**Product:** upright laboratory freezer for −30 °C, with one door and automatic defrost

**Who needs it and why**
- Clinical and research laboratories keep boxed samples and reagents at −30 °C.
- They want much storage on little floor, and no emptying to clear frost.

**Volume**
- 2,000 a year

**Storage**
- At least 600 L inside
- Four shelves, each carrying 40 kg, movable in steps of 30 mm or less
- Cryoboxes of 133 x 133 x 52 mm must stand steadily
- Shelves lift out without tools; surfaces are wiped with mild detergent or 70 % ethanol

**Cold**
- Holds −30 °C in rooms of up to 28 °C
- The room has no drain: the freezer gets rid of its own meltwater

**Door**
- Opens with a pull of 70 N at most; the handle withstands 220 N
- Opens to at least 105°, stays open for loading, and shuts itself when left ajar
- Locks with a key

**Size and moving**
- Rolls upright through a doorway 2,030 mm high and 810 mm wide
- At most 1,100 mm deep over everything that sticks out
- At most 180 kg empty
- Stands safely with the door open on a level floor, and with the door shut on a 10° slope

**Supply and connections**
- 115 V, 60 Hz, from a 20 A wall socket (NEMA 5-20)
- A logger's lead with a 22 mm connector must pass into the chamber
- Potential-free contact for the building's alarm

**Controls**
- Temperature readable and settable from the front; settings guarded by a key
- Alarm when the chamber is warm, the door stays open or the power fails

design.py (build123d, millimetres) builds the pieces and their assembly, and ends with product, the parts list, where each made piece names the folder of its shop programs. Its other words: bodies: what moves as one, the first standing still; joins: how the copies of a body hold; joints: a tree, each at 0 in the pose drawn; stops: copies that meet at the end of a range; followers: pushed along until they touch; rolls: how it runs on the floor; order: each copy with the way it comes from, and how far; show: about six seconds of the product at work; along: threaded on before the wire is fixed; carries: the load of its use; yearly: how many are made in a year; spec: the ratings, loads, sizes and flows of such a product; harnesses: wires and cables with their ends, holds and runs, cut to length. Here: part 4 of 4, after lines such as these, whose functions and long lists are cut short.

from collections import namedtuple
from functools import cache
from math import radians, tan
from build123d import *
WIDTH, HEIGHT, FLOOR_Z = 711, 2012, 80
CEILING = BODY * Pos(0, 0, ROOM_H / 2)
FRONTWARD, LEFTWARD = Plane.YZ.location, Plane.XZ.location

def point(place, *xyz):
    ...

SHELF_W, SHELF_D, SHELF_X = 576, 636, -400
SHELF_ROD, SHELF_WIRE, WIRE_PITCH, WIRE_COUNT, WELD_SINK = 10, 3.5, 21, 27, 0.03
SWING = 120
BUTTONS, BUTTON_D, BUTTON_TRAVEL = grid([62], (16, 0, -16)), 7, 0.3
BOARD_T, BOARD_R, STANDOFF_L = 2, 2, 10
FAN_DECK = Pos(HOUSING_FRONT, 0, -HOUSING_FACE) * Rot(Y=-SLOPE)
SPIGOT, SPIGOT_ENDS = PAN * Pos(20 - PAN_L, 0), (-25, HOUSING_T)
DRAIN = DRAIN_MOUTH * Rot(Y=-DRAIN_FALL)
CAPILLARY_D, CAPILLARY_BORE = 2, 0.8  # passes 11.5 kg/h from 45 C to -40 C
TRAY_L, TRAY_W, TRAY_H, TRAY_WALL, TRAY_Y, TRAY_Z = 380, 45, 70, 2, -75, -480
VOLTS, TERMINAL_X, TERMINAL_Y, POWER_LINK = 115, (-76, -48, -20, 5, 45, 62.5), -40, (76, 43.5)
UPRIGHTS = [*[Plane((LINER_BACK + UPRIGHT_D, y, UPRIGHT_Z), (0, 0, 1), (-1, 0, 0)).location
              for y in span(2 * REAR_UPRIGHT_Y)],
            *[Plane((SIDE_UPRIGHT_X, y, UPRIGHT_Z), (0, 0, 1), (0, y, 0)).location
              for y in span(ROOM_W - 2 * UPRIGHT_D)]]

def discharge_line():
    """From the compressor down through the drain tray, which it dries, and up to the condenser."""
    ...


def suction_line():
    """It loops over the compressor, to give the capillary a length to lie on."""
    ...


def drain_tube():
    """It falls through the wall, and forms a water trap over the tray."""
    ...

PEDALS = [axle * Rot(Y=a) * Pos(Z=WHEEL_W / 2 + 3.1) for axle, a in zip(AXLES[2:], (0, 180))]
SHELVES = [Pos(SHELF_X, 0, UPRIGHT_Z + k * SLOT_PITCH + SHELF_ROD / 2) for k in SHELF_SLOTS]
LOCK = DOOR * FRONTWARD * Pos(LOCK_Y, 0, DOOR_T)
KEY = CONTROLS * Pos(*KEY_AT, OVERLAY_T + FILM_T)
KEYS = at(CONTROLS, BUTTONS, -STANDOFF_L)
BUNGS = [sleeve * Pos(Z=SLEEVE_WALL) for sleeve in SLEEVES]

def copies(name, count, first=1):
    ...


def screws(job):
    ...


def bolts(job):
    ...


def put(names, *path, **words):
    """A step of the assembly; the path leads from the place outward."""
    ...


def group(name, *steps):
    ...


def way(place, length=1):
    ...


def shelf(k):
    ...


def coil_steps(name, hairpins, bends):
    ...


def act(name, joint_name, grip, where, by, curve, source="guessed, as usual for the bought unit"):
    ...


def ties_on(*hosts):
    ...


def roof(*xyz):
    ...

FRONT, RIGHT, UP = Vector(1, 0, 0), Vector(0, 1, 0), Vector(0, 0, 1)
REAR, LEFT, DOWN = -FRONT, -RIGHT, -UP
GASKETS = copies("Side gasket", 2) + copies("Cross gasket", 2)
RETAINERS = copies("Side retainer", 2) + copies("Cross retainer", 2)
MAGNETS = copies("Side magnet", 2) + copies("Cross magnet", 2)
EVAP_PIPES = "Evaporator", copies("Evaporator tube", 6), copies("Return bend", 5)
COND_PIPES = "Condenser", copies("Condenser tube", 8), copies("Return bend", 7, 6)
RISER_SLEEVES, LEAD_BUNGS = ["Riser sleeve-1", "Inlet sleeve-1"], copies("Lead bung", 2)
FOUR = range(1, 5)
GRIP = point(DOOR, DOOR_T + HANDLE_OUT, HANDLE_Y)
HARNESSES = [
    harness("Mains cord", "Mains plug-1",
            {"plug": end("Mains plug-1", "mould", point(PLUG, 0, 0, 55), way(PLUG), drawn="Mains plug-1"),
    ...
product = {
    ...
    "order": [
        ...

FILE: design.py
        put("@liner", REAR * 800), put("Back-1", REAR * 30), put(screws("back"), REAR * 20),
        put(copies("Sleeve", 5), UP * 60), put("Sleeve-6", FRONT * 800), put("Sleeve-7", REAR * 60),
        put("Cabinet foam-1", in_place="poured"), put("Blanking plug-1", REAR * 20),
        *[put([f"Castor {part}-{k}" for part in ("top", "fork", "wheel")] + [f"Brake pedal-{k - 2}"] * (k > 2), DOWN * 20)
          for k in FOUR],
        *[put(copies("Castor bolt", 16)[k::2], DOWN * 18, side * 30, DOWN * 80) for k, side in enumerate((LEFT, RIGHT))],
        group("box", put("Electrical box-1"), put(copies("Standoff", 4, 5) + copies("Earth stud", 3), DOWN * 20),
              put(copies("Grommet", 2), FRONT * 20), put(copies("Grommet", 2, 3), LEFT * 20),
              put(["Gland-1", "Alarm terminal-1"], REAR * 20),
              put("Gland nut-1", FRONT * 20, UP * 60), put("Power board-1", UP * 40, LEFT * 10, UP * 40),
              put(copies("Board screw", 4, 5), UP * 80),
              *[put(copies(name, 3), UP * 20, RIGHT * 15, UP * 60) for name in ("Toothed washer", "Earth nut")]),
        put("@box", UP * 320), put(screws("box"), UP * 100),
        put(ties_on("Roof-1", "Electrical box-1"), UP * 100), put(ties_on("Liner ceiling-1"), DOWN * 20, FRONT * 400),
        put("Baffle-1", UP * 100), put(screws("baffle"), UP * 20, FRONT * 150), put(copies("Grommet", 3, 5), FRONT * 20, UP * 30, FRONT * 150),
        group("evaporator", *coil_steps(*EVAP_PIPES), put(copies("Riser", 2), LEFT * 60), put("Reducer-1", UP * 20),
              put("Earth stud-4", LEFT * 15, FRONT * 40),
              put("Defrost heater-1", DOWN * 40), put(screws("heater")[0], RIGHT * 40), put("Probe-2", FRONT * 150),
              put([screws("heater")[1], *screws("coil probe")], LEFT * 60), put("Thermostat-1", RIGHT * 40),
              put(screws("thermostat"), RIGHT * 40)),
        put("@evaporator", DOWN * 130, FRONT * 700), put(screws("evaporator"), DOWN * 160, FRONT * 700),
        *[put(name, RIGHT * 20, FRONT * 700) for name in ("Toothed washer-4", "Earth nut-4")],
        put("Toothed washer-6", UP * 30), put("Earth nut-6", UP * 30),
        put([*LEAD_BUNGS, "Riser sleeve-1"], UP * 120), put(ties_on("Back-1"), REAR * 50),
        put("Probe bracket-1", FRONT * 30, RIGHT * 30, FRONT * 800), put("Probe-1", RIGHT * 20, DOWN * 20, FRONT * 20),
        put(screws("probe"), RIGHT * 20, FRONT * 800),
        put("Hanger-1", DOWN * 20, FRONT * 200), put(screws("hanger"), DOWN * 40, FRONT * 200), put("Wire bung-1", UP * 90),
        group("fan housing", put("Fan housing-1"), put(copies("Air dam", 4), UP * 160), put("Earth stud-5", way(FAN_DECK, -30)),
              *[put(name, way(FAN_DECK, 160)) for name in ("Toothed washer-5", "Earth nut-5")],
              put("Housing end-1", LEFT * 20), put("Housing end-2", RIGHT * 20),
              put("Spigot-1", way(SPIGOT, -20)), put(ties_on("Fan housing-1", "Housing end-2"), UP * 160),
              *[put([f"Fan-{k}", f"Fan rotor-{k}"], UP * 160) for k in (1, 2)],
              put(copies("Fan guard", 2), DOWN * 80), put(copies("Fan screw", 8), way(FAN_DECK, -80))),
        put("@fan housing", DOWN * 150, FRONT * 700), put(screws("housing face"), FRONT * 150),
        put(screws("housing"), DOWN * 400, FRONT * 700),
        put("Drain hose-1", DOWN * 40, FRONT * 800), put("Pipe bung-1", REAR * 40),
        group("shroud", put("Shroud-1"), put(["Fan-3", "Fan rotor-3"], REAR * 20),
              put(copies("Fan screw", 4, 9), FRONT * 60)),
        group("heat exchanger", put("Suction line-1"), put("Capillary-1", DOWN * 10, FRONT * 300)),
        group("condensing unit", *coil_steps(*COND_PIPES), put("Unit base-1", DOWN * 20), put(screws("condenser"), UP * 300),
              put(copies("Clinch nut", 4), DOWN * 30), put(copies("Rubber mount", 4) + ties_on("Unit base-1"), UP * 30),
              put("Compressor-1", UP * 260),
              put(copies("Mount screw", 4), UP * 260), put("Discharge line-1", LEFT * 320), put("Liquid line-1", LEFT * 12),
              put("@shroud", UP * 280), put(screws("shroud left"), LEFT * 20), put(screws("shroud right"), RIGHT * 80),
              put("Drier-1", LEFT * 40), put("@heat exchanger", LEFT * 12, UP * 300)),
        put("Suction vessel-1", UP * 320),
        # Once brazed, the circuit is evacuated and charged with R-404A, which isn't listed
        put("@condensing unit", UP * 820), put(screws("base"), UP * 20), put("Foam strip-1", UP * 100),
        *[put(name, in_place="opened") for name in ("Inlet sleeve-1", "Vessel sleeve-1", "Suction sleeve-1")],  # after brazing
        put(copies("Pipe clip", 2), RIGHT * 20, REAR * 40), put(screws("pipe clips"), REAR * 60),
        put("Drain tube-1", way(DRAIN * FRONTWARD, -100)), put("Drain tray-1", DOWN * 100, REAR * 60), put(screws("tray"), REAR * 60),
        *[put(copies("Spacer", 4, 4 * k + 1), way(p, -25), FRONT * 800) for k, p in enumerate(UPRIGHTS)],
        put(copies("Upright", 2), FRONT * 800),
        put("Upright-3", RIGHT * 10, FRONT * 200), put("Upright-4", LEFT * 10, FRONT * 200),
        *[put(copies("Upright screw", 4, 4 * k + 1), way(p, -25), FRONT * 800) for k, p in enumerate(UPRIGHTS)],
        *[put(copies("Shelf clip", 16)[k::4], UP * 6, way(p, -10), FRONT * 800) for k, p in enumerate(UPRIGHTS)],
        *[step for k in range(4) for frame_, rods, wires in [shelf(k)] for step in
          (group(f"shelf {k + 1}", put(frame_), put(rods, UP * 20), put(wires, UP * 20)),
           put(f"@shelf {k + 1}", UP * 10, FRONT * 800))],
        put("Catch-1", FRONT * 20), put(copies("Catch screw", 2), FRONT * 60), put("Catch cover-1", LEFT * 30),
        put(copies("Cover screw", 2), RIGHT * 20),
        group("bottom hinge", put("Bottom bracket-1"), put("Pivot pin-1", DOWN * 40)),
        put("@bottom hinge", DOWN * 1, FRONT * 100), put(copies("Hinge bolt", 3), DOWN * 80),
        group("door", put("Door pan-1"), put("Door foot-1", DOWN * 30), put("Door head-1", UP * 30),
              put("Door plate-1", UP * 40, LEFT * 60, REAR * 60),
              put("Door plate-2", DOWN * 40, LEFT * 60, REAR * 60), put("Backing plate-1", REAR * 10, RIGHT * 6, REAR * 60),
              put("Lock box-1", RIGHT * 8, REAR * 60), put("Door liner-1", REAR * 20), put("Door foam-1", in_place="poured"),
              put(["Pivot bush-1", "Blanking plug-2"], DOWN * 40), put("Handle-1", FRONT * 20), put(bolts("handle"), REAR * 60),
              put(copies("Blanking plug", 2, 3), REAR * 20), put(["Lock body-1", "Lock cylinder-1"], FRONT * 30),
              *[put(name, REAR * 60) for name in ("Lock nut-1", "Lock cam-1", "Cam washer-1", "Cam screw-1", "Hatch pad-1",
                                                  "Hatch cover-1", screws("hatch"))],
              *[put(strip, REAR * 20) for strip in RETAINERS], put("Stop block-1", DOWN * 20), put(copies("Stop screw", 2), DOWN * 20),
              put(["Hinge cartridge-1", "Cartridge hub-1"], UP * 170), put(bolts("cartridge"), UP * 30),
              put("Striker-1", UP * 30), put(screws("striker"), UP * 30),
              group("gasket", put(GASKETS[0]), put(MAGNETS[0], UP * 1600), put(GASKETS[2], UP * 30), put(MAGNETS[2], RIGHT * 700),
                    put(GASKETS[3], DOWN * 30), put(MAGNETS[3], RIGHT * 700),
                    group("last strip", put(GASKETS[1]), put(MAGNETS[1], UP * 1600)), put("@last strip", RIGHT * 30)),
              put("@gasket", REAR * 20)),
        put("@door", UP * 30, FRONT * 100), put("Top bracket-1", UP * 20), put("Hub washer-1", UP * 20),
        put(copies("Hinge bolt", 3, 4) + bolts("hub"), UP * 20),
        put("Battery-1", UP * 30), put("Battery strap-1", UP * 30), put(screws("strap"), UP * 30),
        put("Upper panel-1", LEFT * 40), put("Upper panel-2", RIGHT * 40),
        put(screws("panels")[::2], UP * 300, RIGHT * 30, UP * 100),
        put(screws("panels")[1::2], UP * 300, LEFT * 30, UP * 100),
        group("control board", put("Control board-1"), *[put([f"Tact switch-{k}", f"Button-{k}"], FRONT * 10) for k in (1, 2, 3)]),
        group("header", put("Header-1"), put("Header end-1", LEFT * 30), put("Header end-2", RIGHT * 30),
              put(copies("Standoff", 4), FRONT * 20), put(["Badge-1", "Panel film-1"], FRONT * 10), put("Window-1", REAR * 100),
              put(["Overlay-1", "Bezel-1"], FRONT * 10), put(copies("Bezel screw", 4), REAR * 100),
              put(["Key switch-1", "Key-1"], FRONT * 50),
              put("Lock nut-2", REAR * 100), put("@control board", REAR * 100), put(copies("Board screw", 4), REAR * 100),
              put(["Door switch-1", "Plunger-1"], DOWN * 20), put(screws("door switch"), DOWN * 30)),
        put("@header", UP * 400), put(screws("header")[:2], REAR * 20, RIGHT * 30, UP * 350),
        put(screws("header")[2:], REAR * 20, LEFT * 30, UP * 350),
        put("Mains plug-1", REAR * 50), put("Box lid-1", UP * 320), put(screws("lid"), UP * 320),
        put("Top guard-1", UP * 400), put(screws("guard top"), UP * 20), put(screws("guard rear"), REAR * 20),
        put("Rear cover-1", REAR * 60), put(screws("rear cover"), REAR * 60), put("Port plug-1", REAR * 30),
    ],
    "show": [{"move": {"key": 45}, "seconds": 0.6}, {"light": True, "seconds": 0.4},
             {"move": {f"fan {k}": 720 for k in (1, 2, 3)}, "seconds": 0.8, "steady": True},
             {"move": {"door": 110}, "seconds": 2}, {"move": {"door": 0}, "seconds": 1.8},
             {"move": {"lock": 90}, "seconds": 0.5}],
    "carries": [{"on": shelf(k)[2], "newtons": 440} for k in range(4)],
    "harnesses": HARNESSES,

    "spec": {
        # The mass is net, with insulating foam of 40 kg/m3
        "size": [961, WIDTH, HEIGHT], "grams": 157000, "volts": VOLTS, "watts": 1020, "range_c": [-35, 32],
        "meets": ["water", "ethanol"], "hot": {"Defrost heater-1": 480, "Frame heater-1": 40, "Drain hose-1": 40},
        "flows": [{"of": "refrigerant", "bar": 28, "bore": CAPILLARY_BORE,
                   "in": roof(*discharge_line().corners[0]), "out": roof(*suction_line().corners[-1])},
                  {"of": "water", "bar": 0, "bore": 8, "in": point(CEILING * SPIGOT),
                   "out": roof(*drain_tube().corners[-1][:2], TRAY_Z + TRAY_H + 8)}],
        "loads": [{"on": "Handle-1", "newtons": 250, "way": FRONT, "at": GRIP}],
        "acts": [
            act("switch on and arm the alarms", "key", "Key-1", point(KEY, 0, 0, 20), [["Key-1", "Key switch-1"]],
                [[0, 20], [15, 100], [45, 20], [60, 100], [90, 20]]),
            act("key press", "button 1", "Button-1", point(KEYS[0], 0, 0, STANDOFF_L), ["Tact switch-1", "Panel film-1"],
                [[0, 0.7], [0.2, 3.9], [0.25, 3.3], [BUTTON_TRAVEL, 5.6]]),
            act("door open", "door", "Handle-1", GRIP, [*MAGNETS, "Hinge cartridge-1", "suction"],
                [[0, 55], [1, 20], [3, 8], [85, 8], [95, 2], [SWING, 2]], "worked from guessed ratings"),
            act("door close", "door", "Handle-1", GRIP, ["Hinge cartridge-1"], [[SWING, 2], [92, 10], [85, -6], [0, -6]],
                "worked from guessed ratings"),
            act("lock the door with its key", "lock", "Lock cylinder-1", point(LOCK, 0, 0, 4),
                [["Lock cylinder-1", "Lock body-1"]], [[0, 80], [10, 150], [80, 150], [90, 200]]),
            act("pull the port plug", "port plug", "Port plug-1", point(BUNGS[6], 0, 0, 10), [["Port plug-1", "Sleeve-7"]],
                [[0, 40], [8, 30], [10, 2], [25, 0]], "worked"),
            act("tread a castor brake", "brake 1", "Brake pedal-1", point(PEDALS[0], 28, 8, 10), [["Brake pedal-1", "Castor fork-3"]],
                [[0, 10], [14, 100], [20, 40]]),
            act("lift a shelf off its clips", "shelf", "Shelf frame-4", point(SHELVES[3], SHELF_D / 2, WIRE_PITCH / 2), [],
                [[0, 34], [20, 34]], "worked"),
        ],
    },
}
